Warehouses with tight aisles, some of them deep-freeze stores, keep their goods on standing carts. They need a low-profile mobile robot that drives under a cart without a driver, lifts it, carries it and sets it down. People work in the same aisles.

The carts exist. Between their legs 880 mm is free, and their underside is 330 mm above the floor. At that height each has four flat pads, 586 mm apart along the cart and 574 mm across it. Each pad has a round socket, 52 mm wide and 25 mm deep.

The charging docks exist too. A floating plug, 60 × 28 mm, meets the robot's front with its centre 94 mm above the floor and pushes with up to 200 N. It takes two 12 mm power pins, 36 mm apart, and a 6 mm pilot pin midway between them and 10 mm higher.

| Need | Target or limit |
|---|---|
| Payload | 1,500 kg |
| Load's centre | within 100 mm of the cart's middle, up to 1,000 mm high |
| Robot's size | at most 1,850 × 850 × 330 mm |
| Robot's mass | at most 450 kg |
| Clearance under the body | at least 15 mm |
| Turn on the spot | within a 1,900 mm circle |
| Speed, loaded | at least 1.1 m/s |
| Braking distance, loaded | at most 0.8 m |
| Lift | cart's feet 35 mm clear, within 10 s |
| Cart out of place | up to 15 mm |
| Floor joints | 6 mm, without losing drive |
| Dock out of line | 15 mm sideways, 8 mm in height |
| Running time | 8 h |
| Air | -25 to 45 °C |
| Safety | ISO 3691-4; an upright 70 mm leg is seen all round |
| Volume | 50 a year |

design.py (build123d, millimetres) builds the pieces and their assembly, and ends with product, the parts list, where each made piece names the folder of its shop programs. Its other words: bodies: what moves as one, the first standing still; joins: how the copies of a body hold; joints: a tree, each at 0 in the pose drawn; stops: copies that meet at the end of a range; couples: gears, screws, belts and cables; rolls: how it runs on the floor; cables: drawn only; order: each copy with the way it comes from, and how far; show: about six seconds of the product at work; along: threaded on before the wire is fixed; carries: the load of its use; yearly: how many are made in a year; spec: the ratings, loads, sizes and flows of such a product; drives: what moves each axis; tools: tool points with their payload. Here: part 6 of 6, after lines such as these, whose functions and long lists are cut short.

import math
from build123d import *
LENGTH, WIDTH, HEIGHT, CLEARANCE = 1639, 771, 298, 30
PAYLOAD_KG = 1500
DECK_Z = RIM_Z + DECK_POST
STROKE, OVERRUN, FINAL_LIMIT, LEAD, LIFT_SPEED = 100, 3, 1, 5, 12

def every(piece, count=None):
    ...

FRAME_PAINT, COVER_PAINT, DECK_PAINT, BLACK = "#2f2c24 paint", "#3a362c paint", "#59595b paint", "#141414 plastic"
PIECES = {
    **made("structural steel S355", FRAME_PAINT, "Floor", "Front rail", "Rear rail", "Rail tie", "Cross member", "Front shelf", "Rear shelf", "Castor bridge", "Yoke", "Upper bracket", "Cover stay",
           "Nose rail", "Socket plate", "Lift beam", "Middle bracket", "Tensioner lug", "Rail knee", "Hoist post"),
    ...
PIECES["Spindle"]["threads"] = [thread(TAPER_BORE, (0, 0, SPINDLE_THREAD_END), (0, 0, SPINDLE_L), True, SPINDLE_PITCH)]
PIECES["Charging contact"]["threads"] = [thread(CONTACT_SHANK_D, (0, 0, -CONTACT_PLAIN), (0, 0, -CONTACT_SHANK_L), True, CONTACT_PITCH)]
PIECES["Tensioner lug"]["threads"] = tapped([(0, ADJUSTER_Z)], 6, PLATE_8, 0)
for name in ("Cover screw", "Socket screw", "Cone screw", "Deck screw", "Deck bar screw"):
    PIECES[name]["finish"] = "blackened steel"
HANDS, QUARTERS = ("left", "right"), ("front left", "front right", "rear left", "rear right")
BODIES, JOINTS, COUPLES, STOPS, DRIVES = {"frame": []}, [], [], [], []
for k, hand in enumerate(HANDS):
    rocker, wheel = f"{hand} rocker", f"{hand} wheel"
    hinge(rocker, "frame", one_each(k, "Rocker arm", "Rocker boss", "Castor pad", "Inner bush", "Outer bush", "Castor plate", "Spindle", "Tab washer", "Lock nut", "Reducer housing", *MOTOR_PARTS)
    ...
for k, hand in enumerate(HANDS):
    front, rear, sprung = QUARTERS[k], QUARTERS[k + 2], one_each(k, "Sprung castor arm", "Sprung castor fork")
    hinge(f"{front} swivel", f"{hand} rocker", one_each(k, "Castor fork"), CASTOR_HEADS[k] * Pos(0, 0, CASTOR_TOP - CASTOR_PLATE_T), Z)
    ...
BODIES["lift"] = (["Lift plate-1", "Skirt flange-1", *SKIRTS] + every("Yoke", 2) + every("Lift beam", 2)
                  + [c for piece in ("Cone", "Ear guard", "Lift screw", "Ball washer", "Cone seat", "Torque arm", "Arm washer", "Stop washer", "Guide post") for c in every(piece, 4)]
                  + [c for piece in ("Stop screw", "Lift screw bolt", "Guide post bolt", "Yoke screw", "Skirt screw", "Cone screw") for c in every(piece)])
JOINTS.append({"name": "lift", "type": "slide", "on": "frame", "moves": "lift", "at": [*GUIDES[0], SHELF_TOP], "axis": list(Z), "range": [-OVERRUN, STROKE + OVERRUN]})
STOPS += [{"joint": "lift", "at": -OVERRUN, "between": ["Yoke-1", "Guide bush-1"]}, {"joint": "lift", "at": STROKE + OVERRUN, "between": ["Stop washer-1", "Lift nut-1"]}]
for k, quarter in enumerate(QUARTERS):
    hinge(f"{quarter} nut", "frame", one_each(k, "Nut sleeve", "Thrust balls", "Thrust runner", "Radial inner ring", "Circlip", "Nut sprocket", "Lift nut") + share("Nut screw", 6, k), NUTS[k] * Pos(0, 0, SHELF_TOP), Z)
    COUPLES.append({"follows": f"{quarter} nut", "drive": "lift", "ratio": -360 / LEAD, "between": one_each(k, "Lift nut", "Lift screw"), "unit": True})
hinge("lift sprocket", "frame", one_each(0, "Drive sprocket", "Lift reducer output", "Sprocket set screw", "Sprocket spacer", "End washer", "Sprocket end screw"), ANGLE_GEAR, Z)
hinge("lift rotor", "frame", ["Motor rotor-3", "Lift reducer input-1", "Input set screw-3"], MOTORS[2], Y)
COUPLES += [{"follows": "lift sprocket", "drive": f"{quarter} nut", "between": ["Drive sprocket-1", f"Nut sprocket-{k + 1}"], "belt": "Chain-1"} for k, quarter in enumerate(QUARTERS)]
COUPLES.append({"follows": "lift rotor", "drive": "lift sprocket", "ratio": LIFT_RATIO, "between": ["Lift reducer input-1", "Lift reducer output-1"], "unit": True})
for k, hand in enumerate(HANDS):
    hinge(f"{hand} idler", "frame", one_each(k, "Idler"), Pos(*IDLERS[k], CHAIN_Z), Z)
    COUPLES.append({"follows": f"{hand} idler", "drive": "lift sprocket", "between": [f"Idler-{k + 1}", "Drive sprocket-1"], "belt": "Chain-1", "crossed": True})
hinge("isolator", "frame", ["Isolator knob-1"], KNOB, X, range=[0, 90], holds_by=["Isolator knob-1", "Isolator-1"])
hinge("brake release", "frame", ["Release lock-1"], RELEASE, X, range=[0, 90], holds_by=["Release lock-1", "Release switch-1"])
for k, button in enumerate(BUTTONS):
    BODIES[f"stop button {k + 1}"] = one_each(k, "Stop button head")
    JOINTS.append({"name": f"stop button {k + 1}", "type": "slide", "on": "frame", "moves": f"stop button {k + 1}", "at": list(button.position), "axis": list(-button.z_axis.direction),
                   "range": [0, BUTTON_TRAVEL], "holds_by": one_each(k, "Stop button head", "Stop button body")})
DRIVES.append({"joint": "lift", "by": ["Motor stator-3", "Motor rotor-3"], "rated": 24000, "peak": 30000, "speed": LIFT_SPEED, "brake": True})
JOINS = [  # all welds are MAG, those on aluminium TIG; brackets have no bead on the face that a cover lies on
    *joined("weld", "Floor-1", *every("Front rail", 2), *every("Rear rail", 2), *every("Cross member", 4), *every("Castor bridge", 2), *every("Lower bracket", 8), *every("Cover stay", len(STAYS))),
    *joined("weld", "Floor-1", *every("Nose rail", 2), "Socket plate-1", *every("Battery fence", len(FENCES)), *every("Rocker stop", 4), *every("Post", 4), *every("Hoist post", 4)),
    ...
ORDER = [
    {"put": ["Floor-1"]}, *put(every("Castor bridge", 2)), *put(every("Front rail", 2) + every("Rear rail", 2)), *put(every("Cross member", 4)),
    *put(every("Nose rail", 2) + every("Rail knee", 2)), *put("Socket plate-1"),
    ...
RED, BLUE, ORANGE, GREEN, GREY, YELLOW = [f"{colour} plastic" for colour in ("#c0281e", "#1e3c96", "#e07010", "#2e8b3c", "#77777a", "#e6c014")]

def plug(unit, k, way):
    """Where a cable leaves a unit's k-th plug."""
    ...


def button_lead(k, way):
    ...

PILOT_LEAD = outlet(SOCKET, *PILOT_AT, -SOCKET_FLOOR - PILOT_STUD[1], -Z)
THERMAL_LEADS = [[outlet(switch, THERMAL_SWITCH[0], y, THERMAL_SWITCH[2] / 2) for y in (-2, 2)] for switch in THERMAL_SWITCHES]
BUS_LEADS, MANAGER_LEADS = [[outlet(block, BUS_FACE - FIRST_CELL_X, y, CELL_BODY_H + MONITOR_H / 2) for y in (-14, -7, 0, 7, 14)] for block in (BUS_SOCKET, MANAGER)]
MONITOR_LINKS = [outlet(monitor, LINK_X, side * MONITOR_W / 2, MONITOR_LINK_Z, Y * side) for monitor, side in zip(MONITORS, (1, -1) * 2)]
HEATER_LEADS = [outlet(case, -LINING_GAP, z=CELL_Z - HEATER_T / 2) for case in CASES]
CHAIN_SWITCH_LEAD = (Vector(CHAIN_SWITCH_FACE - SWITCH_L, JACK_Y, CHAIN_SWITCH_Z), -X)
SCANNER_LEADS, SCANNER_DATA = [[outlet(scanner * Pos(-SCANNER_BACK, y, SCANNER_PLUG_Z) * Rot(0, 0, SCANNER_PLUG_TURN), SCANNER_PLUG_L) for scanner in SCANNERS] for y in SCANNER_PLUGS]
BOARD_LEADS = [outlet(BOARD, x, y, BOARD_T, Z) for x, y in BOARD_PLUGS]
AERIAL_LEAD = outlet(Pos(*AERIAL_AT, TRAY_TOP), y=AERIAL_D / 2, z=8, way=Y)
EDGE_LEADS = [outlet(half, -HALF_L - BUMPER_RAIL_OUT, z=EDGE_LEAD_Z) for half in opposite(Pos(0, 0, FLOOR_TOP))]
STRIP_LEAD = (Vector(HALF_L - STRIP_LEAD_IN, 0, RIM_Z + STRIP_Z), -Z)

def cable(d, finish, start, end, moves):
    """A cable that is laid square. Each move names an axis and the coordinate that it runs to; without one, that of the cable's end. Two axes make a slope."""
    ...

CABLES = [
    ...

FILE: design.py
    cable(6, YELLOW, plug("Safety controller", 11, "-y"), SCANNER_LEADS[0], "y-349 z184 x375 z224 x y-220 z y"),  # W47 front scanner
    cable(6, YELLOW, plug("Safety controller", 8, "+x"), SCANNER_LEADS[1], "x485 y-290 z152 x650 z x y"),  # W48 rear scanner
    cable(5, GREEN, plug("Computer", 5, "-y"), SCANNER_DATA[0], "y-290 z192 y-349 z236 x-670 y-180 z x y"),  # W49 front scanner's ranges
    cable(5, GREEN, plug("Router", 0, "+x"), SCANNER_DATA[1], "x640 y140 z64 x z y"),  # W50 rear scanner's ranges
    cable(4, YELLOW, plug("Safety controller", 3, "-x"), button_lead(0, "+z"), "x370 y-337 x-240 z124 x-500 x-530,y x z"),  # W51 front left stop button
    cable(4, YELLOW, plug("Safety controller", 0, "-y"), button_lead(1, "+z"), "y-280 z188 x y z"),  # W52 rear left stop button
    cable(4, YELLOW, plug("Safety controller", 19, "+y"), button_lead(2, "+x"), "y-150 x680 y-55 x640 z168 x670 y300 z x635 y x"),  # W53 rear right stop button
    cable(4, YELLOW, plug("Safety controller", 9, "+y"), button_lead(3, "+z"), "y-150 z188 x660 y200 z232 x630 y339 x-500 x-530,y x z"),  # W54 front right stop button
    cable(4, YELLOW, plug("Safety controller", 5, "-x"), EDGE_LEADS[0], "x370 z192 y-341 z225 x-675 y-155 z x-760 y x"),  # W55 front safety edge
    cable(4, YELLOW, plug("Safety controller", 2, "+z"), EDGE_LEADS[1], "z260 y-200 x605 z188 x660 y-140 z y x"),  # W56 rear safety edge
    cable(4, YELLOW, plug("Safety controller", 16, "+z"), button_lead(4, "-y"), "z256 x405 y-150 z x680 y35 x y"),  # W57 reset button
    cable(4, BLACK, button_lead(6, "-y"), button_lead(5, "+y"), "y"),  # W58 service inlet to the release key
    cable(4, YELLOW, plug("Safety controller", 12, "+z"), button_lead(5, "-z"), "z260 x475 z224 y-150 x z180 y z"),  # W59 24 V to the release key, and its opening contact
    cable(4, BLACK, button_lead(5, "-y"), plug("Left drive", 7, "+y"), "y85 x650 z156 y150 x350 y95 x z y"),  # W60 release of the left wheel's brake
    cable(4, BLACK, plug("Left drive", 3, "+x"), plug("Right drive", 0, "+x"), "x125 y182 z194 x-145 z y x"),  # W61 the same, on to the right
    cable(5, GREEN, plug("Computer", 0, "+z"), plug("Router", 1, "+z"), "z260 x610 z196 x660 y150 x z239 y z"),  # W62 Ethernet and 24 V to the router
    cable(5, GREEN, plug("Computer", 1, "+z"), plug("Safety controller", 18, "+z"), "z268 y-220 x y z"),  # W63 Ethernet to the safety controller
    cable(3, BLACK, plug("Router", 2, "+x"), AERIAL_LEAD, "x z y"),  # W64 aerial
    cable(5, GREY, plug("Computer", 2, "-y"), BOARD_LEADS[0], "y-230 x675 z y155 z232 x y z"),  # W65 24 V and CAN to the light board
    cable(4, BLACK, BOARD_LEADS[1], STRIP_LEAD, "z224 y150 x y z"),  # W66 light strip
    cable(4, GREY, MANAGER_LEADS[0], plug("Computer", 4, "+y"), "x665 z192 y-155 z x y"),  # W67 battery manager's CAN
    cable(3, RED, MANAGER_LEADS[1], plug("Distribution block", 6, "+z"), "x670 z168 y-230 x430 z96 x y z"),  # W68 plus for the manager and its heaters
    cable(4, GREY, MANAGER_LEADS[2], BUS_LEADS[0], "x670 z188 y339 x638 z237 x-570 z176 x-695 y z x"),  # W69 isolated bus to the front case's monitors
    cable(3, GREY, MONITOR_LINKS[0], MONITOR_LINKS[1], "y"),  # W70 the same, between that case's rows
    cable(3, GREY, MONITOR_LINKS[2], MONITOR_LINKS[3], "y"),  # W71 the same, between the rear case's rows
    cable(2.5, BLACK, MANAGER_LEADS[3], BUS_LEADS[2], "x665 z184 y339 x630 z227 x-565 z172 x-690 y z x"),  # W72 front heater's supply
    cable(2.5, BLACK, MANAGER_LEADS[4], HEATER_LEADS[1], "x650 y z x"),  # W73 rear heater
    cable(2.5, BLACK, BUS_LEADS[4], HEATER_LEADS[0], "x-686 y z x"),  # W74 front heater
    cable(2.5, GREY, PILOT_LEAD, THERMAL_LEADS[0][1], "x-704 y z60 x z"),  # W75 pilot contact to the first thermal switch
    cable(2.5, GREY, THERMAL_LEADS[0][0], THERMAL_LEADS[1][1], "z60 y z"),  # W76 on to the second
    cable(4, BLACK, CHAIN_SWITCH_LEAD, plug("Safety module", 5, "+z"), "x157 z112 y-20 x,y z"),  # W77 chain switch
]
product = {
    "name": "Narrow low-profile warehouse robot with lift, 1500 kg",
    "yearly": 50,
    "pieces": PIECES, "bodies": BODIES, "joins": JOINS, "joints": JOINTS, "stops": STOPS, "couples": COUPLES, "drives": DRIVES, "cables": CABLES, "order": ORDER,
    "tools": [{"on": "Lift plate-1", "at": [0, 0, DECK_Z], "payload_kg": PAYLOAD_KG}],
    "rolls": {"along": [-1, 0, 0], "wheels": [[f"{hand} wheel", f"Tyre-{k + 1}"] for k, hand in enumerate(HANDS)]
              + [[f"{quarter} castor", wheels] for quarter, wheels in zip(QUARTERS, every("Castor wheels", 2) + every("Sprung castor wheels", 2))]},
    "carries": [{"on": ["Lift plate-1"], "newtons": round(9.81 * PAYLOAD_KG)}],
    "show": [{"light": True, "move": {"roll": 500}, "seconds": 1.5}, {"move": {"lift": STROKE}, "seconds": 2}, {"move": {"roll": 0}, "seconds": 1.5}, {"move": {"lift": 0}, "seconds": 1.5}],
    "spec": {"size": [LENGTH, WIDTH, HEIGHT], "grams": 340000, "volts": 72, "run_hours": 8,
             "hot": {"Short heater mat-1": 35, "Heater mat-1": 35}},
}
